**Walk-behind petrol snow blower for private drives**

**Who and why**
- Owners of long drives and paths, paved or gravel, who clear deep snow alone, often in the dark.

**Clearing**
- Clears a path at least 550 mm wide in one pass, in snow up to 450 mm deep (150 kg/m³).
- Leaves no more than 5 mm on paving; can be set at least 15 mm high for gravel.
- Throws at least 8 m, anywhere from left to right over at least 170°. Direction and distance are set from the handlebars.
- A stone caught in the intake costs the owner a part under €2 and a few minutes.

**Moving**
- Drives itself: 1.6 km/h or slower in deep snow, at least 4 km/h when clear, and a slow reverse.
- Works up a 10° slope.
- Passes an 800 mm gate; weighs at most 105 kg with engine.

**Safety and handling**
- ISO 8437.
- Letting go stops wheels and rotors; rotors stand still within 5 s.
- No lever that must be held needs more than 60 N, closing included.
- A blocked outlet can be cleared without putting a hand in.
- Lights the ground ahead.

**Environment**
- Down to -20 °C, with wet snow, grit and road salt; stored wet.

**Must fit**
- The petrol engine we already buy: 5.9 kW at 3,600 rpm, horizontal 19.05 mm shaft with a 4.76 mm key, four M8 feet on 160 x 80 mm, 12 V 60 W lighting coil.

**Business**
- 20,000 a year.
- Factory cost up to €450, for a shop price near €1,100.

# The design

**What the snow asks of 5.9 kW**

A 616 mm path in 450 mm of snow at 0.39 m/s is 0.11 m³/s, or about 16 kg/s. Thrown at 19 m/s it carries ½ x 16 x 19² = 2.9 kW, but blades that bring it up to their own speed take twice that, 5.8 kW. That leaves almost nothing for friction, the augers and the wheels. In heavier snow the operator takes part of the width. Without drag or friction, 8 m needs only 9 m/s, so 19 m/s leaves a good deal for the chute and the air to take.

**Slow augers, fast impeller**

One auger that cuts and throws would save a gearcase. But a 310 mm rotor reaches 19 m/s only at about 1,200 rpm, and then its full width of steel teeth meets every stone at that speed. I split the work. Toothed augers turn at 120 rpm and bring the snow to the middle. Behind them a three-bladed impeller, 304 mm across its disc, turns at about 1,200 rpm. It runs in a drum of 157 mm radius, with about 4 mm of room at the blades' lip corners.

The bucket is 2 mm steel, rolled and pressed, then robot welded. A 3 mm bucket would add about 5 kg (0.67 m² x 1 mm), nearly half of what the mass limit leaves. Skids, bolted on through slots, carry it and set the scraper's height.

**Ten to one at a right angle**

The impeller shaft ends in a two-start worm that turns a 20-tooth bronze wheel on the auger shaft. I size the pair for a 120 N m peak. At the wheel's pitch radius of 30.5 mm that pushes the worm rearwards with 3.9 kN, so a ball thrust bearing stands behind it. The worm is case-hardened steel, and the wheel's throat lets the thread bear along the teeth. The case is two aluminium die castings, split through the worm's axis, so that both shafts lie in place before it closes. Seats and joint faces are machined.

**A bolt that breaks first**

Each of the four flights is welded to a tube that is loose on the shaft and driven by one M6 bolt with two 2.5 mm necks. It shears at 4.91 mm² x 232 MPa x 20.5 mm = 23 N m or a little more. Necks of 4.2 mm would hold 66 N m, and two flights jammed together would then put 132 N m on the worm pair, above its 120 N m. The bolt's steel also has an upper limit, 280 MPa in shear. That makes 28 N m at most, and 113 N m for all four bolts together.

A self-locking nut could twist such thin necks off as it goes on. Two plain nuts, locked against each other, hold the bolt instead. The owner replaces it with two spanners.

**Two belts, two clutches**

Each drive needs its own hold-to-run clutch. The rotors' clutch is a slack V-belt, tightened by an idler when the lever closes. At rest the belt has 22 mm of slack, wire fingers lift it out of the engine pulley, and a lining on the idler's arm brakes the large pulley. At full torque the belt pulls 47 N m / 97 mm = 485 N. A spring in the cable sets the idler's force, and the cable's adjuster makes up for belt stretch.

**Eight speeds without a gearbox**

A hydrostatic axle gives stepless speed, but as a bought unit it is hard to fit into €450 beside the engine. I use a friction drive. The second belt turns a flat aluminium disc, and a rubber-rimmed wheel of 60 mm radius slides across its face. Farther out is faster; past the centre is reverse. The lever has six forward notches and two reverse. Two 14:56 gear pairs then reduce the speed 16 times.

For 80 N m at the axle the rubber must carry 80 / 16 / 0.06 = 83 N. The drive cable pulls the disc's plate with 190 N, which presses disc and wheel together with 190 x 156/126 = 235 N, less a little for the return spring. That needs a friction of about 0.4, so the drive sits in a closed frame, away from snow.

The gears are sintered steel: at this volume the press gives teeth and lightening holes in one stroke. The engine stands over the axle, so the bucket is easy to lift. The tyres measure 608 mm over their outsides and run in the cleared path.

**Aiming the snow**

A hand lever on the chute would be quick, but it would need a lock. A crank drives a worm on the chute's 42-tooth ring gear instead. Its lead angle is 8.4°, so holding the chute takes friction of about 0.14. Grease and shaking may leave less: if a test shows creep, the worm must get thicker. The price is 22 turns from side to side. A hinged deflector, lifted by a spring and pulled down by a cable, sets the distance. A wire guard crosses the chute, and a clean-out tool is clipped to the bucket.

**How the pieces are made**

Frame, brackets and deflector are stamped and bent; flights, chute and wheel rims are pressed. This asks for bend radii of about the sheet's thickness, and holes clear of the bends. Most outside steel is powder coated after welding, so the pivots of the deflector and of the disc's plate, which light springs return, get 0.5 mm of play. Drive shafts are C45 bar, ground where they run. Belt covers and console are moulded polypropylene with draft. Both console levers are the same stamping. Engine, tyres, belts, ball bearings, seals, universal joints, lamp and fasteners are bought.

The deck is 3 mm steel with a 5 mm plate welded beneath, and the engine's bolts pass through both.

**Order of assembly**

Weld and coat the large units. Close the gearcase round worm and wheel, pin on the impeller, slide on the flights, and put this rotor unit into the bucket from the front. Build the wheel drive into the frame, with the engine on top. Hang the belts on, bolt frame to bucket, and add chute, belt covers, handlebars, wheels and controls. Last, set the cable adjusters.

**Check against the brief**

- Path and depth: sizes met, with 616 mm between the side walls and 525 mm under the bucket's lip. Clearing full depth is to be tested, but first the impeller or the lowest gear must get slower, for the throw alone takes 5.8 of 5.9 kW.
- Scraper: met, 4 mm above paving and up to about 21 mm for gravel.
- Throw of 8 m: to be tested. Swing: met, 190°. The deflector moves through 40°.
- Stone: not shown. All four bolts together bear up to 113 N m, only 6% under the worm pair's 120 N m: its strength and the necks' tolerance must be worked out, and whether the belt slips before a stone in the impeller breaks something. The flights' tubes need grease nipples, for if they rust to the shaft the bolts can't protect it. And 23 N m is only 150 N at a tooth's tip, so a test must show that the bolts outlast packed snow. If they don't, the worm pair must get stronger before the necks can get thicker.
- Speed: met by calculation, 1.4 to 4.6 km/h forward and up to 2 km/h in reverse. With 5 mm worn off the rubber the slowest is still below 1.6 km/h.
- Slope: to be tested. The wheels can push with 80 N m / 0.178 m = 449 N, and 10° takes 158 N; grip on snow decides.
- Gate: met, 684 mm over the skids. Mass: met, 93 kg.
- Letting go: one spring parts disc and friction wheel, another applies the rotors' brake. Nothing brakes the wheels, so on a slope the machine can roll on; a wheel brake must be added. To be tested; I estimate 2.5 s for the rotors. ISO 8437: to be tested.
- Lever force: met by estimate. The middle of each grip lies 161 mm behind its clutch lever's pivot. At 133 mm the rotor lever would need 51 N to hold, but about 63 N while it closes. A fifth farther out that becomes 43 N and 63 / 1.2 = 53 N. The drive lever stays below 60 N by estimate: 190 N x 35.4 mm / 161 mm = 42 N at most, plus friction and its return spring. Both are to be measured. The price is that the open levers stand 208 mm above the handlebars' axis; a trial must show that a gloved palm still reaches over them to press them down.
- Clearing a blockage: tool and guard are provided; to be tested with packed wet snow.
- Light: to be tested. The 60 W coil feeds the 20 W lamp easily, but the chute stands partly in its beam; if that leaves the path dark, the lamp must move.
- Engine fit: met, with four 9 mm holes on 160 x 80 mm and a keyed 19.05 mm bore in the pulley.
- Cold and salt: to be tested, above all the polypropylene covers at -20 °C. If they crack, they need a tougher grade.
- Cost: not costed. The friction drive, belt clutches, sheet pressings and sintered gears serve it.

Three more weak spots are mine. I estimate that the engine sways sideways on its frame at about 49 Hz, so it passes through that on its way to 60 Hz, where resonance still doubles the sway; a run-up test must show that this is harmless, or the frame must get much stiffer. The worm shaft's bronze bushes bear the 120 N m peak only briefly; their wear at the working load must be worked out. And the axle has no differential, so the tyres must skid in a turn.

design.py (build123d, millimetres) builds the pieces and their assembly, and ends with product, the parts list, where each made piece names the folder of its shop programs. Its other words: bodies: what moves as one, the first standing still; joins: how the copies of a body hold; joints: a tree, each at 0 in the pose drawn; stops: copies that meet at the end of a range; loops: pins that close a linkage; couples: gears, screws, belts and cables; followers: pushed along until they touch; rolls: how it runs on the floor; springs: their two ends; cables: drawn only; order: each copy with the way it comes from, and how far; show: about six seconds of the product at work; along: threaded on before the wire is fixed; pushed: stays until it is moved on; bends: pressed aside as the other moves; yearly: how many are made in a year; spec: the ratings, loads, sizes and flows of such a product; turn: leaves its place by turning. Part 1 of 4:

FILE: design.py
"""Two-stage snow blower, 620 wide. The origin lies on the floor under the auger shaft; +y is to the rear."""
from functools import cache
from math import acos, atan2, cos, degrees, exp, hypot, pi, radians, sin, tan

from build123d import *


X, Y, Z = Vector(1, 0, 0), Vector(0, 1, 0), Vector(0, 0, 1)
SIDES = (1, -1)  # the operator's left, then his right
FRONT = Plane.XZ  # the front view; its normal points forward
CUT, KEEP = Mode.SUBTRACT, Mode.INTERSECT
UP = (Align.CENTER, Align.CENTER, Align.MIN)
M5, M6, M8, PIN_HOLE = 5.5, 6.6, 9, 6.2  # clearance holes
PAINTED_PLAY = 0.5  # in powder-coated pivots that a light spring returns
WELD_NUTS = {6: (8, 11, 5), 8: (10.5, 14, 6.5)}  # DIN 929: hole, across flats, height
CLIPS = {12: (20, 1.2), 14: (23, 1.3)}  # DIN 6799, by the rod: outside, thickness

# Bucket
SHEET, PLATE, THICK, HEAVY, DISH_R = 2, 3, 4, 5, 4
HALF, AUGER_Z, BACK_R = 308, 172, 170
FLOOR_SLOPE, FLOOR_FLAT = 35, 28
BACK_RUN = [FLOOR_FLAT, (BACK_R, 83), 150, (325, 35), 54, (3, 27), 36, (3, 90), 18]  # straights and (radius, angle)
SIDE_EDGE = [(-150, 548, 3), (-150, 17, 125), (97, 17, 20), (212, 89, 170), (116, 446, 480), (-85, 548, 10)]
PAD = 4  # height of the embossed pads
EMBOSSES = [([(-82, 418, 14), (-80, 256, 14), (104, 264, 14), (62, 362, 150), (-8, 422, 14)], -PAD),
            ([(-58, 120, 14), (92, 120, 14), (88, 190, 50), (25, 246, 45), (-52, 226, 45)], -PAD),
            ([(-58, -20, 14), (190, -20, 14), (150, 106, 45), (-42, 106, 40)], PAD),
            ([(-143, 536, 7), (-143, 128, 60), (-108, 82, 7), (-95, 92, 7), (-127, 133, 44), (-127, 536, 7)], 2.5)]
CUTTER_HOLES = [(-100, 495), (-28, 456)]
END_BOLT_R, SKID_AT, SKID_PITCH = 41, (40, 42), 84
SCRAPER_W, SCRAPER_BOLTS = 58, (-240, -80, 80, 240)
TOOL_L, TOOL_STICK, TOOL_RIBS = 380, 280, (-6, 0, 6)
DRUM_R, DRUM_END = 157, 338
BACKPLATE = DRUM_END + PLATE
CHUTE_X, CHUTE_Y, NECK_R, FLANGE_Z, FLANGE_R = 97, 268, 58, 482, 74

# Rotors
SHAFT, PIPE, PIPE_WALL = 19.95, 26.9, 3.2
AUGER_R, TOOTH_ROOT, FLIGHT_T, FLIGHT_TWIST = 155, 140, PLATE, 41
HUB_L, SHEAR_AT, SPACER_L = 102, 28, 15
FLIGHTS = [(105.5, 212), (238, 212), (-105.5, 135), (-238, 135)]  # place on the shaft, angle
WORM_M, WORM_STARTS, WHEEL_TEETH, HELIX, WHEEL_PLAY = 3, 2, 20, 10.8, 0.5
WORM_D, WORM_FROM, WORM_TO, WORM_RISE = 32, -24, 24, 46.6
WHEEL_R, THROAT_R = 34.5, WORM_D / 2 - WORM_M
WORM_LEAD = WORM_STARTS * pi * WORM_M / cos(radians(HELIX))
WHEEL_W, WHEEL_BOSS, BUSH_D, BUSH_FLANGE, SEAL_D, SEAL_W, CASE_W, CASE_END, SEAL_AT = 20, (16, 18), 25, 2.5, 30, 7, 39, 65, 55
CASE_FLOOR, BUSH_SEAT, SEAL_CORE, CASE_LOW = 12.6, WHEEL_BOSS[1] + 0.2 + BUSH_FLANGE, CASE_W - SEAL_W + 0.5, -50
CASE_SCREWS, CASE_BOSS, NIPPLE = [(-38, 76), (14, 76), (52, 76), (50, 14), (26, -42), (-26, -42), (-46, 17)], 12, (-16, 85, 5.3)
IMPELLER_Z, IMPELLER_R, IMPELLER_Y, BLADES = AUGER_Z + WORM_RISE, 152, 328, 3
IMPELLER_PINS, IMPELLER_HUB_L = (46, 60), 70
NOSE_D, NOSE_END, NOSE_CONE, TAIL_D, TAIL_END = 15, -43, 6, 17, 375
DOWELS, STOCK, LEAD_IN = [(-27, 78), (47, -5)], 0.4, 0.6  # STOCK is left on die castings for machining
KEYS = {"wheel": (6, 36), "worm": (5, 25), "pulley": (5, 18), "engine": (4.76, 40)}  # DIN 6885 and 3/16 inch: width, length

# Belts and friction drive
FRAME_X, FRAME_TOP, FRAME_LOW, DECK_FROM, FRAME_END = 140, 316, 95, 440, 660
CRANK_Z, CRANK_D, ENGINE_FEET = FRAME_TOP + 106, 19.05, [(x, y) for x in (-80, 80) for y in (505, 585)]
GROOVE = tan(radians(18))
AUGER_BELT = dict(y=364, w=13, h=8, small=35, large=100)  # A section; radii over the belt
DRIVE_BELT = dict(y=421, w=10, h=6, small=29, large=87)  # Z section
PULLEY_FROM, PULLEY_SEAT, PULLEY_TO, PULLEY_HUB_L = 354, 378, 431, 23
STUD, IDLER_L, TENSION_L, ROLLER_R, ROLLER_L = (-100, 300), 86, 86, 25, 24
ARM_Y, TENSION_Y, ARM_LEAN, TENSION_LEAN, IDLER_SWING = 348, 404, 24, 41, 22.5
CABLE_Y, CABLE_ARM_L, CABLE_LEAN, LINING = 384, 50, -3, (26, 12, 8)
ENGINE_FACE, FINGER_X, FINGER_L, FINGER_WIRE = 452, 42, 98, (5, 7.5)
FINGER_BOLTS = [(s * 32.5, CRANK_Z - 32.5) for s in SIDES]  # the lower holes of the SAE J609 flange, on a circle of 92
MOUNT_BOLTS = [(372, 160), (372, 240)]
SWING_Y, SWING_PIVOT, SWING, DISC_FACE, DISC_Z, FRICTION_R, RELEASE = 395, (414, 112), 1.3, 433, 238, 60, 2
HEX_AF, HEX_AT, AXLE_AT, AXLE_PIN, AXLE_SEAT = 16, (DISC_FACE + RELEASE + FRICTION_R, DISC_Z), (550, 178), 284, 26
AXLE_BUSH, HEX_BORE, HEX_TURN, PILOT_SEAT, PILOT = AXLE_SEAT - 0.5, HEX_AF + 0.3, 45, 40, (39.85, 2.5)  # the housings' pilots: across, long
GEAR_M, PINION_TEETH, GEAR_TEETH, GEAR_X, GEAR_W, FIRST_X, FIRST_W = 2, 14, 56, 104, 12, 118, 9
SPEEDS, SPEED = (-58, -50, -42, -34, -26, -18, 18, 26), -26  # the friction wheel's places: six forward, two reverse
GROOVE_AT, GROOVE_W, FORK_AT, FORK_L, FORK_CRANK = 42, 19.4, (26, 118), 124, 75
CROSS_D, COUNTER_D, HEX_PINS = 12, 14, (SPEEDS[0] - 11, SPEEDS[-1] + 61, FIRST_X + FIRST_W + 5)
HOUSING_PITCH, COVER_SCREWS, HOOD_SCREWS = 68, [(450, 106), (630, 106)], [(-106, 460), (120, 460)]
HOOD_PEGS, PEG_SEAT, ENGINE_PLATE = [(-70, 460), (70, 460)], 8, (470, 645)
WHEEL_X, TYRE_R, BEAD_R = 240, 178, 76.2
ROD_D, BEARING_6202, BEARING_6203, BEARING_698, DISC_GAP = 10, (35, 11), (40, 12), (19, 6), 54
# extension springs: wire, outside, coils, free and fitted length
RETURN_SPRING, IDLER_SPRING, AUGER_SPRING, DRIVE_SPRING = (1.5, 12, 36, 74, 106), (2, 15, 38, 100, 125), (3.2, 18, 11, 62, 62), (2.8, 19, 20, 86, 86)
BELT_SPRING = (1.6, 12, 42, 86, 130)
SEAT_FIT, JOURNAL = 0.015, 15.01  # the bearings' seats are N7 and m5

# Chute
CHUTE_TURN, CHUTE_SWING, CHUTE_W = -16, 95, 70
CHUTE_ROWS = [(470, 70, 69), (520, 70, 69), (570, 69.5, 68.5), (660, 65, 64), (765, 50, 55), (845, 24, 42), (912, -10, 30), (975, -54, 20)]  # height, back, corner
RING_Z, RING_M, RING_TEETH, COIL_D, COIL_L, KEEPER_R, KEEPER_SPAN = FLANGE_Z + PLATE + 0.3, 5, 42, 34, 58, 81, 10
COIL = Vector(CHUTE_X + (RING_M * RING_TEETH + COIL_D) / 2 + 0.5, CHUTE_Y, RING_Z + 1.5 * THICK)
SUPPORT_Z, COLLAR_BOLT_Z, GUARD_BOLTS = 452, 514, [(-28, 621), (-24, 556)]
HINGE, GUIDE_R, DEFLECTOR_RISE, DEFLECTOR_RANGE, ANCHOR_Z = (-60, 945), 42, 19, (-36, 4), 826
JOINT_1, JOINT_2, YOKE_PIN, YOKE_FLOOR = COIL + Y * 89, Vector(260, 625, 419), 27, 18
MID, ROD, CRANK_L, THROW = (JOINT_2 - JOINT_1).normalized(), Y.rotate(Axis.X, 26), 500, 65

# Handles and console
TUBE, TUBE_WALL, TUBE_BEND = 25, 2, 45
HANDLE = [Vector(p) for p in ((152.5, 570, 256), (152.5, 775, 400), (185, 955, 735), (245, 995, 812), (245, 1036, 960), (245, 1333, 960))]
CLUTCH_Y, CLUTCH_RISE = 1095, 72
PANEL_Z, PANEL_FRONT, LAMP_Z, LAMP, LAMP_STUDS = 940, 900, 890, (132, 95), (-30, 30)
LEVER_X, LEVER_AT, LEVER_L, SECTOR_R, LEVER_FRONT, LEVER_SWING, STEM = 95, (1000, 905), 200, 62, 30, 44, 14
LEAF_RIVETS, WALL, HOOD_WALL, GRIP_L = (-45, -34), 3, 2.5, 155


def polar(r, angle):
    return r * cos(radians(angle)), r * sin(radians(angle))


def at(point, way=Z, x=None):
    """The place whose z axis points along way."""
    return Plane(point, x_dir=x, z_dir=way).location


def outline(*corners, mode=Mode.ADD):
    """A polygon in the open sketch; a third number rounds that corner."""
    clockwise = sum(a[0] * b[1] - a[1] * b[0] for a, b in zip(corners, corners[1:] + corners[:1])) < 0
    face = Face(Wire.make_polygon([c[:2] for c in corners[::-1 if clockwise else 1]]))
    for x, y, r in (c for c in corners if len(c) > 2):
        face = face.fillet_2d(r, face.vertices().sort_by_distance((x, y))[:1])
    add(face, mode=mode)


def both(*corners):
    """Half an outline and its mirror image across the y axis."""
    return [*corners, *((-c[0], *c[1:]) for c in corners[::-1])]


def folded(t, *path, r=0):
    """The section of a bent sheet about its middle line; the inside radius is t unless given."""
    with BuildLine() as middle:
        FilletPolyline(*path, radius=(r or t) + t / 2)
    trace(middle.edges(), line_width=t)


def bores(d, *places, plane=Plane.XY, depth=400):
    """Round holes, square to the plane and to both sides of it."""
    with BuildSketch(plane) as holes:
        with Locations(*places or [(0, 0)]):
            Circle(d / 2)
    extrude(holes.sketch, depth, both=True, mode=CUT)


def slab(plane, low, high, *corners, taper=0, mode=Mode.ADD):
    """An outline extruded between two heights above the plane."""
    with BuildSketch(plane.offset(low)) as shape:
        outline(*corners)
    extrude(shape.sketch, high - low, taper=taper, mode=mode)


def rect(x0, y0, x1, y1, r=0):
    return [(x, y, r) if r else (x, y) for x, y in ((x0, y0), (x1, y0), (x1, y1), (x0, y1))]


def turned(*profile):
    """A body of revolution about z from (radius, height) corners."""
    with BuildPart() as body:
        with BuildSketch(Plane.XZ):
            outline(*profile)
        revolve(axis=Axis.Z)
    return body.part


def sleeve(bore, outside, length):
    return turned(*rect(bore / 2, 0, outside / 2, length))


def countersink(d, z, depth, wider=LEAD_IN):
    """Widens the mouth of a bore about z; the bore lies toward depth."""
    add(turned((0, z), (d / 2 + wider, z), (d / 2, z + depth), (0, z + depth)), mode=CUT)


def bent(path, d, r, wall=0):
    """A rod or tube through the corners of its centre line."""
    with BuildPart() as rod:
        with BuildLine() as centre:
            FilletPolyline(*path, radius=r)
        with BuildSketch(Plane(path[0], z_dir=Vector(path[1]) - Vector(path[0]))):
            Circle(d / 2)
            if wall:
                Circle(d / 2 - wall, mode=CUT)
        sweep(path=centre.wire())
    return rod.part


def dished(path, t, r):
    """A round pressing from the middle line of its section."""
    with BuildPart() as dish:
        with BuildSketch(Plane.XZ):
            folded(t, *path, r=r)
        revolve(axis=Axis.Z)
    return dish.part


def skin(faces, t):
    """Sheet on the outside of these faces, with square edges."""
    return Part() + [Solid.thicken(face, t) for face in faces]


def teeth(m, count, backlash, phase=0):
    """An involute gear in the open sketch, with a tooth at the angle phase."""
    pitch, pressure = m * count / 2, radians(20)
    base, root, tip = pitch * cos(pressure), pitch - 1.25 * m, pitch + m
    roll = lambda r: tan(a := acos(min(base / r, 1))) - a
    half = lambda r: degrees(pi / 2 / count - backlash / 2 / pitch + roll(pitch) - roll(r))
    low, step = root + 0.4 * m, 360 / count
    flank = [(r, half(r)) for r in (low, (low + tip) / 2, tip)]
    foot = (root, min(half(low) + degrees(0.42 * m / root), step / 2 - 0.2))
    corner = (root + 0.14 * m, half(low) + degrees(0.14 * m / root))
    with BuildLine() as tooth:
        for s in SIDES:
            ThreePointArc(*(polar(r, s * a) for r, a in flank))
            ThreePointArc(*(polar(r, s * a) for r, a in (foot, corner, flank[0])))
        Line(polar(tip, -half(tip)), polar(tip, half(tip)))
        Line(polar(root, foot[1]), polar(root, step - foot[1]))
    add(Face(Wire([edge.rotate(Axis.Z, phase + k * step) for k in range(count) for edge in tooth.edges()])))


def groove_floor(m, pitch):
    return pitch / 2 - 2.5 * m * tan(radians(20))


def worm(m, d, lead, starts, length, left):
    """A worm from z = 0 up, with a groove centred on +x at z = 0."""
    root, top, floor = d / 2 - 1.25 * m, d / 2 + m + 0.5, groove_floor(m, lead / starts) / 2
    mouth = floor + (top - root) * tan(radians(20))
    with BuildPart() as groove:
        with BuildSketch(Plane.XZ):
            outline((root, -floor), (top, -mouth), (top, mouth), (root, floor))
        sweep(path=Edge.make_helix(lead, lead, d / 2, lefthand=left), is_frenet=True)
    with BuildPart() as screw:
        Cylinder(d / 2 + m, length, align=UP, rotation=(0, 0, 50))
        for start in range(starts):
            for turn in range(-1, int(length / lead) + 2):
                add(Pos(0, 0, turn * lead) * Rot(0, 0, 360 * start / starts) * groove.part, mode=CUT)
    return screw.part


def keyway_top(d, w):
    return d / 2 + round(0.46 * w, 1)


def keyseat_floor(d, w):
    return d / 2 - 0.6 * w


def keyway(d, w):
    """A hub's bore about z, with a DIN 6885 keyway toward +x."""
    bores(d)
    slab(Plane.XY, -100, 100, *rect(0, -w / 2, keyway_top(d, w), w / 2), mode=CUT)


def keyseat(d, z, w, length):
    """The key's pocket in a shaft along z, open toward +x."""
    add(at((keyseat_floor(d, w), 0, z), X, Z) * make_key(w, length), mode=CUT)


def across(y, z):
    """Along x through a point of the side view."""
    return at((0, y, z), X, Y)


def lengthwise(x, y, z):
    """Along y, with the piece's x upright."""
    return at((x, y, z), Y, Z)


# ---------------------------------------------------------------- bucket

FLOOR = Plane(Pos(0, 0, AUGER_Z) * Rot(FLOOR_SLOPE, 0, 0) * Pos(0, -FLOOR_FLAT / 2, -BACK_R))  # inside the floor, on the scraper's bolts
IMPELLER = Plane((0, 0, IMPELLER_Z), x_dir=X, z_dir=-Y)
NECK = Plane((CHUTE_X, CHUTE_Y, 0))


def back_line(out):
    """The bucket's section, so far outside its inner face."""
    point, way = Vector(tuple(FLOOR.from_local_coords((0, -FLOOR_FLAT / 2, -out)))[1:]), Vector(polar(1, FLOOR_SLOPE))
    with BuildLine() as line:
        for run in BACK_RUN:
            edge = JernArc(point, way, run[0] + out, run[1]) if isinstance(run, tuple) else Line(point, point + way * run)
            point, way = edge @ 1, edge % 1
    return Plane.YZ.offset(-HALF) * line.wire()


def bucket_room(out):
    line = back_line(out)
    return Solid.extrude(Face(Wire([*line.edges(), Edge.make_line(line @ 1, line @ 0)])), X * 2 * HALF)


def post(plane, r, low, high):
    return Solid.make_cylinder(r, high - low, plane.offset(low))


# the clean-out tool's clips stand outside the upper bend
CLIP_SEAT = back_line(SHEET).edges().filter_by(GeomType.CIRCLE).sort_by(SortBy.RADIUS)[-1]
TOOL_CLIPS = [Plane(CLIP_SEAT @ 0.4 + X * (HALF + x), x_dir=X, z_dir=CLIP_SEAT @ 0.4 - CLIP_SEAT.arc_center) for x in (-22, 52)]


def make_bucket_back():
    faces = bucket_room(SHEET).faces().filter_by(lambda f: abs(f.normal_at().X) < 0.5).sort_by(SortBy.AREA)[:-1]
    mouth = post(IMPELLER, DRUM_R - 1, -300, -50)
    with BuildPart() as back:
        add(skin([g for f in faces for g in (f - mouth).faces()], -SHEET))
        bores(M8, *((x, 0) for x in SCRAPER_BOLTS), plane=FLOOR, depth=5)
        for clip in TOOL_CLIPS:
            bores(M6, plane=clip, depth=5)
    return back.part


def make_clean_out_tool():
    # a paddle on a ribbed stick
    with BuildPart() as tool:
        for x in TOOL_RIBS:
            slab(FRONT.shift_origin((x, 0, 0)), -TOOL_L, -8, *both((1.4, -11), (1.6, 0), (1.4, 11)))
        slab(Plane.YZ, -10, 10, (0, -11), (TOOL_STICK, -11), (TOOL_L, 0), (TOOL_STICK, 11), (0, 11), mode=KEEP)  # the ribs run out on the paddle
        with BuildSketch():
            outline(*both((11.6, 0, 6), (11.6, TOOL_STICK, 30), (36, 305, 20), (36, TOOL_L, 6)))
        extrude(amount=1.5, both=True)
    return tool.part


@cache
def side_form(lift):
    """All that lies under a side plate's inner (0) or outer (SHEET) face."""
    with BuildPart() as form:
        slab(Plane.XY, -30, lift, *rect(-200, -60, 260, 590))
        for corners, height in EMBOSSES:
            way = 1 if height > 0 else -1
            with BuildSketch(Plane.XY.offset(lift)):
                outline(*corners)
                if lift:
                    offset(amount=way * lift * tan(radians(17.5)))
            extrude(amount=height, taper=55, mode=Mode.ADD if way > 0 else CUT)
    return form.part


END_BOLTS = [polar(END_BOLT_R, 90 + 120 * k) for k in range(3)]
SIDE_HOLES = [*CUTTER_HOLES, *((y, AUGER_Z + z) for y, z in END_BOLTS), *((SKID_AT[0] + s * SKID_PITCH / 2, SKID_AT[1]) for s in SIDES)]


def make_left_side():
    with BuildPart() as side:
        slab(Plane.XY, -10, 10, *SIDE_EDGE)
        add(side_form(SHEET), mode=KEEP)
        add(side_form(0), mode=CUT)
        bores(M8, *SIDE_HOLES)
    return side.part


def make_right_side():
    return make_left_side().mirror(Plane.XY)


def barrel(plane, r, low, high):
    return post(plane, r, low, high).faces().filter_by(GeomType.CYLINDER)[0]


def make_drum():
    """Rolled, with its seam underneath."""
    seam_down = Plane(IMPELLER.origin, x_dir=-Z, z_dir=Y)
    face = barrel(seam_down, DRUM_R, 60, DRUM_END) - bucket_room(SHEET + 0.15) - post(NECK, NECK_R - 2, IMPELLER_Z, 500)
    return skin(face.faces().sort_by(Axis.Y)[-1:], SHEET)


DRUM_BOLTS = [(s * HOUSING_PITCH / 2, 0) for s in SIDES]
BRAKE_ANCHOR, BELT_GUIDES = (58, 265), [polar(AUGER_BELT["large"] + 9, -90 + s * 45) for s in SIDES]


def make_drum_plate():
    with BuildPart() as plate:
        Cylinder(DRUM_R + SHEET + 3, PLATE, align=UP)
        slab(Plane.XY, 0, PLATE, *rect(-FRAME_X, FRAME_LOW - 3 - IMPELLER_Z, FRAME_X, FRAME_TOP - IMPELLER_Z, 6))  # shuts the frame's front
        bores(32)
        bores(M6, *DRUM_BOLTS)
        bores(WELD_NUTS[6][0], *BELT_GUIDES)
        bores(10.2, (STUD[0], STUD[1] - IMPELLER_Z))
        bores(6, (BRAKE_ANCHOR[0], BRAKE_ANCHOR[1] - IMPELLER_Z))
    return plate.part


def make_neck():
    seam_in = Plane(NECK.origin, x_dir=-X, z_dir=Z)
    face = barrel(seam_in, NECK_R, IMPELLER_Z, FLANGE_Z + PLATE - 1) - post(IMPELLER, DRUM_R + SHEET + 0.4, -400, 0)
    return skin(face.faces().sort_by(Axis.Z)[-1:], SHEET)


def make_neck_flange():
    return sleeve(2 * (NECK_R + SHEET) + 0.2, 2 * FLANGE_R, PLATE)


BRACKET_BOLTS = [(s * 13, 0) for s in SIDES]


def make_worm_support():
    with BuildPart() as support:
        slab(Plane.XY, -HEAVY, 0, *both((36, CHUTE_X + 40 - COIL.X), (32, 25, 8)))
        bores(2 * (NECK_R + SHEET) + 0.2, (0, CHUTE_X - COIL.X))
        bores(M6, *((y, x) for x, y in BRACKET_BOLTS))
    return support.part


def make_mount():
    """An angle on the drum plate that the frame is bolted to; its middle lies between the bolts."""
    reach, middle = SWING_Y - BACKPLATE, (MOUNT_BOLTS[0][1] + MOUNT_BOLTS[1][1]) / 2
    with BuildPart() as mount:
        with BuildSketch():
            folded(THICK, (-32, THICK / 2), (-THICK / 2, THICK / 2), (-THICK / 2, reach))
        extrude(amount=78, both=True)
        bores(WELD_NUTS[8][0], *((y - BACKPLATE, z - middle) for y, z in MOUNT_BOLTS), plane=Plane.YZ)
    return mount.part


def make_scraper():
    with BuildPart() as scraper:
        slab(Plane.XY, 0, PLATE, *rect(2 - HALF, -SCRAPER_W / 2, HALF - 2, SCRAPER_W / 2, 3))
        with BuildSketch():
            with Locations(*((x, 0) for x in SCRAPER_BOLTS)):
                SlotCenterToCenter(8, M8, rotation=90)
        extrude(amount=PLATE, mode=CUT)
    return scraper.part


SKID_L, SKID_W, SKID_SLOT = 150, 28, 36


def skid_form(inset):
    """The room inside the skid's outer (0) or inner (PLATE) face."""
    with BuildPart() as form:
        with BuildSketch(Plane.XY.offset(inset)):
            outline(*both((35, SKID_AT[1], 40), (135, 0, 14), (35, -SKID_AT[1], 40)))
            if inset:
                offset(amount=-inset)
        extrude(amount=60)
        fillet(form.edges().group_by(Axis.Z)[0], 9 - inset)
    return form.part


def make_skid():
    with BuildPart() as skid:
        Box(SKID_L, 100, SKID_W, align=UP)
        add(skid_form(0), mode=KEEP)
        add(skid_form(PLATE), mode=CUT)
        with BuildSketch():
            with GridLocations(SKID_PITCH, 0, 2, 1):
                SlotCenterToCenter(SKID_SLOT, M8, rotation=90)
        extrude(amount=PLATE, mode=CUT)
    return skid.part

# ---------------------------------------------------------------- augers and impeller

def flight_height(u, v):
    """Half a turn of a screw, flat at the hub, with a bead along the spoke and the arms."""
    r = hypot(u, v)
    ramp = lambda low, high: (1 - cos(pi * min(max((r - low) / (high - low), 0), 1))) / 2
    spoke, arms = exp(-(v / 24) ** 2) * ramp(28, 75) * (1 - ramp(85, 115)), ramp(80, 112) * (1 - ramp(112, 144))
    return FLIGHT_TWIST * ramp(28, 120) * atan2(v, u) + 6 * (spoke + arms)

@cache
def flight_form(side):
    """All that lies under the lower (-1) or upper (1) face of half a flight."""
    def point(u, v):
        h = flight_height(u, v)
        normal = Vector(h - flight_height(u + 0.01, v), h - flight_height(u, v + 0.01), 0.01).normalized()
        return Vector(u, v, h) + normal * side * FLIGHT_T / 2
    rows = [[point(*polar(r, a)) for a in range(-96, 97, 12)] for r in range(10, 171, 10)]
    return Solid.extrude(Face.make_surface_from_array_of_points(rows, tol=0.02, min_deg=3, max_deg=3), -Z * 170)


def flight_edge():
    """One of the flight's two anchors, with five teeth."""
    tooth = [(TOOTH_ROOT, 0), (TOOTH_ROOT + 2, 9), (AUGER_R, 17), (AUGER_R, 27), (TOOTH_ROOT + 1, 28)]
    with BuildSketch() as edge:
        outline(polar(40, -68), *(polar(r, -78 + 32 * k + a) for k in range(5) for r, a in tooth), polar(40, 68))
        Circle(88, mode=CUT)
        outline(*rect(0, -26, 100, 26))
        fillet([v for v in edge.vertices() if abs(abs(v.Y) - 26) < 0.01 and v.X > 1], 26)
        Circle(PIPE / 2 + 0.15, mode=CUT)
    return edge.sketch


@cache
def make_left_flight():
    """Right-handed."""
    with BuildPart() as flight:
        extrude(flight_edge(), 75, both=True)
        add(flight_form(1), mode=KEEP)
        add(flight_form(-1), mode=CUT)
        add(Rot(0, 0, 180) * flight.part)
    return flight.part


def make_right_flight():
    return make_left_flight().mirror(Plane.XY)


def make_auger_hub():
    with BuildPart() as hub:
        add(Pos(0, 0, -HUB_L / 2) * sleeve(PIPE - 2 * PIPE_WALL, PIPE, HUB_L))
        bores(PIN_HOLE, (0, SHEAR_AT), plane=Plane.XZ)
    return hub.part


AUGER_HALF, AXLE_HALF = HALF - PAD - 2, 296
SHEAR_HOLES = [(x + (SHEAR_AT if x > 0 else -SHEAR_AT), a + 90) for x, a in FLIGHTS]


def shaft_end(half):
    """A lead-in for bushes and seals."""
    return [(SHAFT / 2 - 1, half), (SHAFT / 2, half - 3)]


def plain_shaft(half):
    return turned((0, half), *shaft_end(half), *((r, -z) for r, z in shaft_end(half)[::-1]), (0, -half))


def make_auger_shaft():
    with BuildPart() as shaft:
        add(plain_shaft(AUGER_HALF))
        keyseat(20, 0, *KEYS["wheel"])
        for z, a in SHEAR_HOLES:
            bores(PIN_HOLE, plane=Plane((0, 0, z), z_dir=polar(1, a)))
    return shaft.part


def make_spacer():
    """Parted and gated round its middle, so that both ends are smooth."""
    return turned((10.2, 0), (13.5, 0), (13.6, SPACER_L / 2), (13.5, SPACER_L), (10.35, SPACER_L))


def make_end_bearing():
    with BuildPart() as bearing:
        add(turned((10.1, 0), (53, 0), (52.8, THICK), (13.6, THICK, 1), (13.4, 13.5), (10.25, 13.5)))
        bores(M8, *END_BOLTS)
    return bearing.part


def half_barrel(*profile, mode=Mode.ADD):
    with BuildSketch(Plane.XY.shift_origin((0, WORM_RISE))) as section:
        outline(*profile)
    revolve(section.sketch, axis=Axis((0, WORM_RISE, 0), X), revolution_arc=180, mode=mode)


THRUST_FACES, WORM_ROOM, NOSE_FLOOR = (WORM_FROM - 0.1 - BUSH_FLANGE, WORM_TO + 10.1 + BUSH_FLANGE), (21, 5), -45


def worm_room(stock):
    """Round the worm, its bushes and its seal: as cast (STOCK) or machined (0)."""
    (front, rear), seat, mouth = THRUST_FACES, BUSH_D / 2 - stock, SEAL_D / 2 - stock
    return [(NOSE_FLOOR - 2.5 * stock, 0), (NOSE_FLOOR - stock, seat), (front + stock / 2, seat), (front + 1.5 * stock, *WORM_ROOM), (rear - 1.5 * stock, *WORM_ROOM),
            (rear - stock / 2, seat), (SEAL_AT - stock, seat), (SEAL_AT - stock / 2, mouth), (CASE_END + 1, mouth), (CASE_END + 1, 0)]


def case_room():
    """What the die's core leaves free for the worm, the wheel and their bushes."""
    with BuildPart() as room:
        half_barrel(*worm_room(STOCK))
        add(turned((0, 0), (36.5, 0), (35.8, CASE_FLOOR, 2), (16.9, CASE_FLOOR), (16.6, BUSH_SEAT), (BUSH_D / 2 - 0.4, BUSH_SEAT), (BUSH_D / 2 - 0.8, SEAL_CORE), (0, SEAL_CORE)))
    return room.part


def gearcase():
    """One half as cast, but for the stock on its joint face, on which it lies; x is to the rear."""
    with BuildPart() as case:
        slab(Plane.XY, 0, 5, (-54, 84, 10), (-54, 10, 10), (-32, CASE_LOW, 10), (32, CASE_LOW, 10), (CASE_END - 1, 10, 10), (CASE_END - 1, 84, 10), taper=2)
        add(turned((0, 0), (41, 0), (40, CASE_FLOOR + 4, 5), (20.5, CASE_FLOOR + 4, 3), (18.3, CASE_W), (0, CASE_W)))
        with Locations(*CASE_SCREWS):
            Cone(6.8, 6.3, CASE_BOSS, align=UP)
        slab(Plane.XY, 0, 10.5, *rect(NIPPLE[0] - 5, 64, NIPPLE[0] + 5, NIPPLE[1], 1), taper=2)
        half_barrel((-51, 0), (-50, 17.5, 3), (-33, 17.5), (-31, 25, 3), (41, 25, 3), (43, 19), (CASE_END - 0.7, 19), (CASE_END, 12), (CASE_END, 0))
        add(case_room(), mode=CUT)
        add(turned((0, SEAL_CORE), (SEAL_D / 2 - 0.8, SEAL_CORE), (SEAL_D / 2 - 0.4, CASE_W), (0, CASE_W)), mode=CUT)
        with Locations(*CASE_SCREWS):
            Cone(1.9, 2.3, CASE_BOSS, align=UP, mode=CUT)
    return case.part


DOWEL_HOLES = 4.02, 3.98  # the left half slips on, the right holds the dowels


def machined_case(screw_hole, dowel_hole):
    with BuildPart() as case:
        add(gearcase())
        half_barrel(*worm_room(0), mode=CUT)
        bores(BUSH_D)
        bores(SEAL_D, plane=Plane.XY.offset(CASE_W), depth=SEAL_W)
        countersink(SEAL_D, CASE_W, -LEAD_IN)
        bores(screw_hole, *CASE_SCREWS)
        bores(dowel_hole, *DOWELS)
    return case.part


def make_left_case():
    return machined_case(M6, DOWEL_HOLES[0])


def make_right_case():
    with BuildPart() as case:
        add(machined_case(6, DOWEL_HOLES[1]))
        bores(6, plane=Plane(NIPPLE, z_dir=Y), depth=8)
        bores(3, plane=Plane(NIPPLE, z_dir=Y), depth=20)
    return case.part.mirror(Plane.XY)


def flanged_bush(bore, outside, length):
    return turned((bore / 2, 0), (16, 0), (16, BUSH_FLANGE), (outside / 2, BUSH_FLANGE), (outside / 2, length), (bore / 2, length))


def make_wheel_bush():
    """Pressed in over a sizing mandrel, its bore closes to 20.01."""
    return flanged_bush(20.07, BUSH_D + 0.09, 13.5)


def make_tail_bush():
    """The case's nip closes its bore, and the nose bush's, by 0.03."""
    return flanged_bush(20.04, BUSH_D + 0.04, 20)


def make_nose_bush():
    return flanged_bush(NOSE_D + 0.08, BUSH_D + 0.04, 20)


def make_worm():
    with BuildPart() as screw:
        add(worm(WORM_M, WORM_D, WORM_LEAD, WORM_STARTS, WORM_TO - WORM_FROM, left=True))
        keyway(NOSE_D, KEYS["worm"][0])
        countersink(NOSE_D, WORM_TO - WORM_FROM, -NOSE_CONE, (SHAFT - NOSE_D) / 2)
    return screw.part


def wheel_flank(z, depth, side):
    """In the wheel's section at z, the point that the worm's thread touches so far from the worm's axis."""
    lead = WORM_LEAD / 2 / pi
    thread = lambda h: side * (WORM_LEAD / WORM_STARTS / 4 + WHEEL_PLAY / 2 - (hypot(h, z) - WORM_D / 2) * tan(radians(20))) - lead * atan2(z, h)
    pitch, x = lead * WHEEL_TEETH / WORM_STARTS, WORM_RISE - depth
    y = (x - pitch) * 0.01 / (thread(depth + 0.01) - thread(depth))
    return Vector(x, y).rotate(Axis.Z, degrees((thread(depth) - y) / pitch))


@cache
def tooth_gap():
    """What the worm sweeps out between two teeth, on +x, with a full round root."""
    with BuildPart() as gap:
        for z in (k * (WHEEL_W + 1) / 4 for k in range(-2, 3)):
            tip = ((WORM_D / 2 + WORM_M) ** 2 - z ** 2) ** 0.5
            tops = [next(h / 50 for h in range(600, 800) if wheel_flank(z, h / 50, s).length < WHEEL_R + 0.6) for s in SIDES]
            left, right = ([wheel_flank(z, top + (tip - top) * k, s) for k in (0, 0.25, 0.55, 1)] for s, top in zip(SIDES, tops))
            middle, half = (left[-1] + right[-1]) / 2, (left[-1] - right[-1]) / 2
            with BuildSketch(Plane.XY.offset(z)):
                with BuildLine():
                    Spline(*left, *(middle + half.rotate(Axis.Z, a) * 0.95 for a in (45, 90, 135)), *right[::-1])
                    Polyline(left[0], left[0] + X * 1.5, right[0] + X * 1.5, right[0])
                make_face()
        loft()
    return gap.part


def make_worm_wheel():
    """Throated, so that the worm bears along its teeth."""
    with BuildPart() as wheel:
        Cylinder(WHEEL_R, WHEEL_W)
        Torus(WORM_RISE, THROAT_R, mode=CUT)
        with PolarLocations(0, WHEEL_TEETH):
            add(tooth_gap(), mode=CUT)
        Cylinder(WHEEL_BOSS[0], 2 * WHEEL_BOSS[1])
        keyway(20, KEYS["wheel"][0])
    return wheel.part


WORM_KEY, PULLEY_KEY, ENGINE_KEY = WORM_FROM + 16, TAIL_END - 11, PULLEY_SEAT + 27
NOSE = [(NOSE_D / 2 - 1, NOSE_END), (NOSE_D / 2, NOSE_END + 1), (NOSE_D / 2, WORM_TO - NOSE_CONE), (SHAFT / 2, WORM_TO)]
TAIL = [(TAIL_D / 2 - 1, TAIL_END), (TAIL_D / 2, TAIL_END - 1), (TAIL_D / 2, BACKPLATE), (SHAFT / 2, BACKPLATE)]
TAIL_THREAD = 20


def make_impeller_shaft():
    with BuildPart() as shaft:
        add(turned((0, NOSE_END), *NOSE, *TAIL[::-1], (0, TAIL_END)))
        bores(8, plane=Plane.XY.offset(TAIL_END), depth=TAIL_THREAD)
        keyseat(NOSE_D, WORM_KEY, *KEYS["worm"])
        keyseat(TAIL_D, PULLEY_KEY, *KEYS["pulley"])
        bores(6, *((0, IMPELLER_Y - z) for z in IMPELLER_PINS), plane=Plane.XZ)
    return shaft.part


def make_impeller_disc():
    with BuildPart() as disc:
        Cylinder(IMPELLER_R, PLATE, align=UP)
        bores(PIPE + 0.3)
        bores(22, *(polar(95, 360 / BLADES * k + a) for k in range(BLADES) for a in (35, 90)))
    return disc.part


def make_impeller_hub():
    with BuildPart() as hub:
        add(Pos(0, 0, -PLATE - 2) * sleeve(20, PIPE, IMPELLER_HUB_L + PLATE + 2))
        bores(6, *((0, z) for z in IMPELLER_PINS), plane=Plane.XZ)
    return hub.part


def make_impeller_vane():
    """Stands on the disc along +x; its lip leans into the snow."""
    with BuildPart() as blade:
        with BuildSketch(Plane.YZ):
            folded(PLATE, (0, 0), (0, 80), (22, 106))
        extrude(amount=IMPELLER_R - 1)
        slab(Plane.XZ, -40, 40, (PIPE / 2 + 0.1, 0), (200, 0), (200, 120), (75, 120), (75, 68), (45, 34, 10), (PIPE / 2 + 0.1, 34), mode=KEEP)
    return blade.part


# ---------------------------------------------------------------- belts

def housing(d, width):
    """As cast: a flanged cup for a ball bearing."""
    with BuildPart() as cup:
        with BuildSketch():
            outline((-HOUSING_PITCH / 2 - 18, 0, 7), (0, -d / 2 - 11, 24), (HOUSING_PITCH / 2 + 18, 0, 7), (0, d / 2 + 11, 24))
        extrude(amount=6.5, taper=2)
        add(turned((0, 0), (d / 2 + 5, 0), (d / 2 + 4.4, width + 3.5, 2), (0, width + 3.5)))
        add(turned((0, 0), (d / 2 - STOCK, 0), (d / 2 - 0.9, width - 0.5), (d / 2 - 4.7, width - 0.5), (d / 2 - 5, width + 3.5), (0, width + 3.5)), mode=CUT)
    return cup.part


def machined_housing(casting, d, width, mouth=0):
    with BuildPart() as cup:
        add(casting)
        bores(d - SEAT_FIT, depth=width)
        countersink(d - SEAT_FIT, mouth, LEAD_IN)
        bores(6, *DRUM_BOLTS)
    return cup.part


def piloted_housing(stock=STOCK):
    """A pilot centres it in the frame's wall; as cast, the pilot has stock and draft."""
    seat, r, length = BEARING_6202[0] / 2, PILOT[0] / 2, PILOT[1]
    return housing(*BEARING_6202) + turned((seat - STOCK, 0), (seat - 0.28, -length), (r + stock, -length), (r + 1.25 * stock, 0))


def make_housing():
    return machined_housing(piloted_housing(0), *BEARING_6202, mouth=-PILOT[1])


def make_rear_housing():
    return machined_housing(housing(*BEARING_6203), *BEARING_6203)


PULLEY_R = AUGER_BELT["large"] + 2
PULLEY_ROOT = AUGER_BELT["large"] - AUGER_BELT["w"] / 2 / GROOVE
PULLEY_LINE = [(16.1, SHEET / 2), (PULLEY_ROOT - 0.16, SHEET / 2), (PULLEY_R + 0.7, (PULLEY_R + 1 - PULLEY_ROOT) * GROOVE + 0.95)]
PULLEY_HUB, PULLEY_BORE = [(12, 0), (12, 4.5), (16, 4.5), (16, PULLEY_HUB_L)], TAIL_D + 0.03


def make_pulley_half():
    return dished(PULLEY_LINE, SHEET, DISH_R) & Cylinder(PULLEY_R, 40)


def make_pulley_hub():
    with BuildPart() as hub:
        add(turned((0, 0), *PULLEY_HUB, (0, PULLEY_HUB_L)))
        keyway(PULLEY_BORE, KEYS["pulley"][0])
    return hub.part


def vee(belt, r, top, z):
    """A groove's corners from -z to +z: the belt's back lies at r, the rims at top."""
    floor = r - belt["h"] - 1.5
    half = lambda at_r: belt["w"] / 2 + (at_r - r) * GROOVE
    return [(top, z - half(top)), (floor, z - half(floor)), (floor, z + half(floor)), (top, z + half(top))]


ENGINE_PULLEY_L = PULLEY_TO - PULLEY_FROM
ENGINE_RIMS = AUGER_BELT["small"] + 1, DRIVE_BELT["small"] + 1
ENGINE_VEES = [vee(b, b["small"], top, b["y"] - PULLEY_FROM) for b, top in zip((AUGER_BELT, DRIVE_BELT), ENGINE_RIMS)]
ENGINE_WAIST, ENGINE_RECESS = [(ENGINE_RIMS[0], 20), (ENGINE_RIMS[1], 26)], [(15, 0), (15, PULLEY_SEAT - PULLEY_FROM)]


def make_engine_pulley():
    with BuildPart() as pulley:
        add(turned((ENGINE_RIMS[0], 0), *ENGINE_VEES[0], *ENGINE_WAIST, *ENGINE_VEES[1], (ENGINE_RIMS[1], ENGINE_PULLEY_L), (0, ENGINE_PULLEY_L),
                   (0, PULLEY_SEAT - PULLEY_FROM), *ENGINE_RECESS[::-1]))
        keyway(CRANK_D, KEYS["engine"][0])
    return pulley.part


def v_belt(belt, wheels):
    """Round (x, z, radius) in the front view, anticlockwise; a negative radius lies on its back."""
    normals = [degrees(atan2(b[1] - a[1], b[0] - a[0]) - acos((a[2] - b[2]) / hypot(b[0] - a[0], b[1] - a[1]))) for a, b in zip(wheels, wheels[1:] + wheels[:1])]
    on = lambda wheel, angle: Vector(wheel[:2]) + Vector(polar(wheel[2], angle))
    with BuildPart() as loop:
        with BuildLine() as back:
            for k, wheel in enumerate(wheels):
                TangentArc(on(wheel, normals[k - 1]), on(wheel, normals[k]), tangent=polar(1, normals[k - 1] + 90))
                Line(on(wheel, normals[k]), on(wheels[(k + 1) % len(wheels)], normals[k]))
        with BuildSketch(Plane(on(wheels[0], normals[0]), x_dir=Z, z_dir=polar(1, normals[0] + 90))):
            outline(*both((belt["w"] / 2, 0), (belt["w"] / 2 - belt["h"] * GROOVE, -belt["h"])))
        sweep(path=back.wire())
    return loop.part


def roller_at(arm, lean):
    return STUD[0] + arm * sin(radians(lean)), STUD[1] + arm * cos(radians(lean))


def make_auger_belt():
    """As it runs; until the idler is pulled in it is 22 slack."""
    return v_belt(AUGER_BELT, [(0, CRANK_Z, AUGER_BELT["small"]), (*roller_at(IDLER_L, ARM_LEAN + IDLER_SWING), -ROLLER_R), (0, IMPELLER_Z, AUGER_BELT["large"])])


def make_drive_belt():
    return v_belt(DRIVE_BELT, [(0, CRANK_Z, DRIVE_BELT["small"]), (*roller_at(TENSION_L, TENSION_LEAN), -ROLLER_R), (0, DISC_Z, DRIVE_BELT["large"])])


FINGER_TAIL, FINGER_STEM = 10, ((Vector(FINGER_X, CRANK_Z) - Vector(FINGER_BOLTS[0])).length ** 2 - FINGER_WIRE[1] ** 2) ** 0.5


def make_belt_finger():
    """Looped round a bolt in the engine's face; two of them make the slack belt bow up out of the engine's pulley."""
    d, r = FINGER_WIRE
    with BuildPart() as finger:
        with BuildLine() as centre:
            tail = Line((-r, FINGER_TAIL, d / 2), (-r, 0, d / 2))
            loop = TangentArc(tail @ 1, (r, 0, d / 2), tangent=-Y)
            FilletPolyline(loop @ 1, (r, FINGER_STEM, d / 2), (r, FINGER_STEM, FINGER_L), radius=r)
        with BuildSketch(Plane(tail @ 0, z_dir=Y)):
            Circle(d / 2)
        sweep(path=centre.wire())
    return finger.part


STUD_END = TENSION_Y + THICK + 0.2 - BACKPLATE
STUD_SLEEVE = (12.2, 16, TENSION_Y - ARM_Y - THICK - 0.4)
STUD_PROFILE = [(0, -PLATE), (5, -PLATE), (5, 0), (9, 0), (9, ARM_Y - BACKPLATE - 0.2), (6, ARM_Y - BACKPLATE - 0.2), (6, STUD_END), (5, STUD_END),
                (5, STUD_END + 1.3), (6, STUD_END + 1.3), (6, STUD_END + 3.5), (5.5, STUD_END + 4), (0, STUD_END + 4)]


def make_idler_stud():
    return turned(*STUD_PROFILE)


def make_stud_sleeve():
    return sleeve(*STUD_SLEEVE)


BRAKE = Vector(-STUD[0], IMPELLER_Z - STUD[1]).rotate(Axis.Z, ARM_LEAN) - X * AUGER_BELT["large"]  # where the pad meets the belt's back, from the stud of the upright arm
ARM_SPRING, TENSION_SPRING = (49, -27), (0, 115)


def make_idler_arm():
    """Upright: it carries the auger belt's idler above the stud and the brake below it; z is forward."""
    tab = BRAKE.X - LINING[2] - THICK / 2
    with BuildPart() as arm:
        slab(Plane.XY, -THICK, 0, (-15, -14, 13), (tab + 10, -14, 2), (tab + 10, -53, 3), (44, -53, 10), (62, -25, 9), (17, 24, 30), (12, IDLER_L + 12, 11), (-12, IDLER_L + 12, 11))
        with BuildSketch(Plane.XZ.offset(-BRAKE.Y)):
            folded(THICK, (tab + 11, -THICK / 2), (tab, -THICK / 2), (tab, -26))
        extrude(amount=LINING[0] / 2, both=True)
        bores(STUD_SLEEVE[0])
        bores(5, ARM_SPRING)
    return arm.part


def make_cable_arm():
    """On the idler's sleeve, behind the belt; the clutch cable's spring hooks in its eye."""
    with BuildPart() as arm:
        slab(Plane.XY, -THICK / 2, THICK / 2, *both((17, -16, 14), (8, CABLE_ARM_L + 9, 8)))
        bores(STUD_SLEEVE[1] + 0.2)
        bores(5, (0, CABLE_ARM_L))
    return arm.part


def make_brake_pad():
    """Runs between the pulley's rims, on the belt's back."""
    length, width, thick = LINING
    with BuildPart() as pad:
        slab(Plane.XY, 0, thick + 2, *rect(-length / 2, -width / 2, length / 2, width / 2, 2), taper=1)
        bores(2 * AUGER_BELT["large"], (0, thick + AUGER_BELT["large"]), plane=FRONT)
    return pad.part


def make_tension_arm():
    with BuildPart() as arm:
        slab(Plane.XY, -THICK, 0, *both((16, -16, 15), (16, TENSION_L, 40), (8, TENSION_SPRING[1] + 9, 7)))
        bores(12.2)
        bores(8.2, (0, TENSION_L))
        bores(5, TENSION_SPRING)
    return arm.part


def make_spring(size=RETURN_SPRING):
    wire, outside, _, _, fitted = size
    return sleeve(outside - 2 * wire, outside, fitted)


def make_idler_spring():
    return make_spring(IDLER_SPRING)


def make_tension_spring():
    return make_spring(BELT_SPRING)


def make_auger_cable_spring():
    """Unloaded at rest, so that the brake bears; the adjuster is set so that the closed lever stretches it by 11.5."""
    return make_spring(AUGER_SPRING)


def make_drive_cable_spring():
    """Unloaded at rest; the adjuster is set so that the closed lever stretches it by 30."""
    return make_spring(DRIVE_SPRING)


def hood_form(inset):
    with BuildPart() as form:
        half = [(FRAME_X - inset, FRAME_TOP - inset), (FRAME_X - 3 - inset, 385 - inset / 2, 40 - inset), (62 - inset / 2, 470 - inset, 40 - inset)]
        slab(FRONT, -460, -330, *both(*half))
        slab(Plane.YZ, -150, 150, (342 + inset, 300), (447 - inset, 300), (444 - inset, 480), (345 + inset, 480), mode=KEEP)
        fillet([e for f in form.faces().filter_by(lambda f: abs(f.normal_at().Y) > 0.9) for e in f.edges() if e.center().Z > FRAME_TOP + 1], 7 - inset)
    return form.part

def hood_half(side):
    """Each half has a screw and a peg in the deck; it lifts off the peg and comes out sideways, from under the chute's gear."""
    (x, y), peg, r = HOOD_SCREWS[side > 0], HOOD_PEGS[side > 0], PEG_SEAT / 2 - 0.2
    with BuildPart() as hood:
        add(hood_form(0))
        slab(Plane.XY, FRAME_TOP, FRAME_TOP + PLATE, *rect(peg[0] - side * 8, y - 16, x + side * 10, y + 8, 3))
        with Locations((*peg, FRAME_TOP)):
            add(turned((0, -PLATE), (r - 0.6, -PLATE), (r - 0.05, 0.8 - PLATE), (r, 0), (0, 0)))
            add(turned((0, -1), (r - 2.1, -1), (r - 2, PLATE), (0, PLATE)), mode=CUT)
        add(hood_form(HOOD_WALL), mode=CUT)
        slab(FRONT, -470, -330, *rect(side * 0.2, 300, side * 150, 480), mode=KEEP)
        slab(FRONT, -460, -435, *both((DISC_GAP, FRAME_TOP), (DISC_GAP - 4, CRANK_Z + 20, 16)), mode=CUT)
        slab(FRONT, -460, -435, *rect(SWING_SPRING[0] - 4, FRAME_TOP, SWING_SPRING[0] + 4, FRAME_TOP + 2.5), mode=CUT)  # over a spring's hook
        bores(M6, (x, y), plane=Plane.XY.offset(FRAME_TOP), depth=5)
    return hood.part


def make_belt_cover():
    return hood_half(-1)


def make_belt_guard():
    return hood_half(1)


# ---------------------------------------------------------------- frame and friction drive

INSIDE = FRAME_X - PLATE
MESH = GEAR_M * (PINION_TEETH + GEAR_TEETH) / 2 + 0.1
SPAN = Vector(AXLE_AT) - Vector(HEX_AT)
COUNTER_AT = (Vector(HEX_AT) + SPAN.normalized().rotate(Axis.Z, -degrees(acos(SPAN.length / 2 / MESH))) * MESH).to_tuple()[:2]
LOW_LEG, HIGH_LEG, POST = ((HANDLE[k + 1] - HANDLE[k]).normalized() for k in (0, 1, 3))
HANDLE_BOLTS = [HANDLE[0] + LOW_LEG * s for s in (18, 72)]
CONSOLE_BOLTS = [HANDLE[3] + POST * s for s in (55, 95)]
HEX_BOLTS = [(HEX_AT[0], HEX_AT[1] + s * HOUSING_PITCH / 2) for s in SIDES]
STAY_BOLTS = [(119, 598), (119, 620)]
AUGER_CABLE, DRIVE_CABLE, SWING_SPRING = (CABLE_Y, 298), (-102, 268), (-122, 447)


def make_frame():
    """A folded box; both rear corners are MIG welded shut along with the fork's tube."""
    side, top = FRAME_X - PLATE / 2, FRAME_TOP - PLATE / 2
    with BuildPart() as frame:
        with BuildSketch(FRONT.offset(-BACKPLATE - 2)):
            folded(PLATE, *both((side, FRAME_LOW), (side, top)))
        extrude(amount=BACKPLATE + 10 - FRAME_END)
        slab(Plane.YZ, -150, 150, *rect(300, FRAME_TOP - 12, DECK_FROM, 400), mode=CUT)
        for s in SIDES:
            slab(Plane.YZ, s * INSIDE, s * FRAME_X, *rect(BACKPLATE + 2, FRAME_TOP - 14, DECK_FROM - 5, FRAME_TOP))
            slab(Plane.YZ, s * INSIDE, s * FRAME_X, *rect(FRAME_END - 12, FRAME_LOW, FRAME_END, FRAME_TOP - 10))
        slab(Plane.XY, FRAME_TOP - 5, FRAME_TOP, *rect(-DISC_GAP, DECK_FROM - 10, DISC_GAP, DECK_FROM + 7, 3), mode=CUT)  # the disc follows 5 of wear on the ring
        with BuildSketch(Plane.YZ):
            folded(PLATE, (FRAME_END - 10, top), (FRAME_END - PLATE / 2, top), (FRAME_END - PLATE / 2, FRAME_LOW))
        extrude(amount=INSIDE - PLATE - 1, both=True)
        slab(FRONT, -FRAME_END, PLATE - FRAME_END, *rect(0.3 - INSIDE, FRAME_LOW, INSIDE - 0.3, FRAME_TOP - 10))
        for d, places in ((M8, MOUNT_BOLTS + [(p.Y, p.Z) for p in HANDLE_BOLTS]), (M6, HEX_BOLTS + [AUGER_CABLE]), (PILOT_SEAT, [HEX_AT]),
                          (CROSS_D + 0.2, [SWING_PIVOT]), (COUNTER_D + 0.2, [COUNTER_AT]), (WELD_NUTS[6][0], COVER_SCREWS)):
            bores(d, *places, plane=Plane.YZ)
        hexagon(AXLE_SEAT, -150, 150, CUT, Plane(across(*AXLE_AT)))
        for d, places in ((M8, ENGINE_FEET), (WELD_NUTS[6][0], HOOD_SCREWS + STAY_BOLTS), (PEG_SEAT, HOOD_PEGS), (4, [SWING_SPRING])):
            bores(d, *places, plane=Plane.XY.offset(top), depth=3)
        bores(16.2, FORK_AT, plane=FRONT.offset(-FRAME_END), depth=4)
        bores(M6, DRIVE_CABLE, plane=FRONT.offset(-FRAME_END), depth=4)
    return frame.part


def make_engine_plate():
    """Welded all round under the deck, it keeps the engine from drumming; the engine's bolts pass through both."""
    (front, rear), half = ENGINE_PLATE, INSIDE - PLATE - 1
    x, y = STAY_BOLTS[0][0] - 13, STAY_BOLTS[0][1] - 15  # its rear corners clear the stay's weld nuts
    with BuildPart() as plate:
        slab(Plane.XY, 0, HEAVY, *both((half, front, 5), (half, y, 5), (x, y, 5), (x, rear, 5)))
        bores(M8, *ENGINE_FEET)
    return plate.part


def make_bottom_cover():
    with BuildPart() as cover:
        with BuildSketch(FRONT.offset(-BACKPLATE - 4)):
            folded(1, *both((FRAME_X + 0.5, FRAME_LOW + 20), (FRAME_X + 0.5, FRAME_LOW - 2.5)), r=1.5)
        extrude(amount=BACKPLATE + 4 - FRAME_END)
        slab(Plane.YZ, -150, 150, *rect(SWING_PIVOT[0] - 14, FRAME_LOW + 5, SWING_PIVOT[0] + 14, 200, 5), mode=CUT)
        bores(M6, *COVER_SCREWS, plane=Plane.YZ)
    return cover.part


SWING_EAR, SWING_HOOK = (92, 330), (SWING_SPRING[1], 208.5)


def make_swing_plate():
    side, web = -SWING_SPRING[0], SWING_Y + PLATE / 2
    with BuildPart() as plate:
        with BuildSketch(Plane.XY.offset(FRAME_LOW + 3)):
            folded(PLATE, (-side, 470), (-side, web), (INSIDE - 2, web), (INSIDE - 2, 470))
        extrude(amount=118)
        slab(Plane.YZ, -150, 150, (430, 90), (430, 170, 15), (456, 195, 8), (456, 230), (480, 230), (480, 90), mode=CUT)
        slab(Plane.YZ, 0, 150, *rect(430, 90, 480, 230), mode=CUT)
        slab(FRONT, -SWING_Y - PLATE, -SWING_Y, (-108, 210), (120, 210), (120, 230, 8), (103, 339, 8), (81, 339, 8), (60, 282, 12), (1 - INSIDE, 282, 4),
             (1 - INSIDE, 250, 4), (-108, 245, 8))
        bores(CROSS_D + PAINTED_PLAY, SWING_PIVOT, plane=Plane.YZ)
        bores(4, SWING_HOOK, plane=Plane.YZ)
        bores(12.2, (0, DISC_Z), plane=FRONT, depth=500)
        bores(5, DRIVE_CABLE, SWING_EAR, plane=FRONT, depth=500)
    return plate.part


def clip_groove(d, z):
    width = CLIPS[d][1] + 0.1
    return [(d / 2, z + width), (d / 2 - 1, z + width), (d / 2 - 1, z), (d / 2, z)]


ROD_END, ROD_CLIP, GEAR_CLIPS = FRAME_X + 5, FRAME_X + 0.5, (FIRST_X + FIRST_W + 0.2, GEAR_X - 1.6)


def rod_end(d):
    return [(d / 2 - 0.5, ROD_END), (d / 2, ROD_END - 0.5), *clip_groove(d, ROD_CLIP)]


def make_cross_rod(d=CROSS_D, grooves=()):
    return turned((0, ROD_END), *rod_end(d), *(c for z in grooves for c in clip_groove(d, z)), *((r, -z) for r, z in rod_end(d)[::-1]), (0, -ROD_END))


COUNTER_GROUND = COUNTER_D - 0.05  # f7 when plated


def make_counter_rod():
    return make_cross_rod(COUNTER_D, GEAR_CLIPS) & Cylinder(COUNTER_GROUND / 2, 2 * ROD_END)


DISC_R, DISC_RIM, DISC_HUB, DISC_SEAT, DISC_BORE = DRIVE_BELT["large"] + 1, 20.5, DISC_FACE - SWING_Y - PLATE - 2, 6.5, BEARING_6202[0] - SEAT_FIT
DISC_CLIP = DISC_SEAT + 2 * BEARING_6202[1]  # from the disc's face to the far end of its bearings
CLIP_GROOVE = rect(17, DISC_CLIP, 18.5, DISC_CLIP + 1.6)  # DIN 472, 35
COLLAR, SPINDLE_THREAD = DISC_FACE - DISC_CLIP - SWING_Y - PLATE, 12
SPINDLE = [(6, -6), (6, 0), (10.5, 0), (10.5, COLLAR), (JOURNAL / 2, COLLAR), (JOURNAL / 2, COLLAR + 20.7), (7, COLLAR + 21.7)]


def make_spindle():
    with BuildPart() as spindle:
        add(turned((0, SPINDLE[0][1]), *SPINDLE, (0, SPINDLE[-1][1])))
        bores(6, plane=Plane.XY.offset(SPINDLE[-1][1]), depth=SPINDLE_THREAD)
    return spindle.part
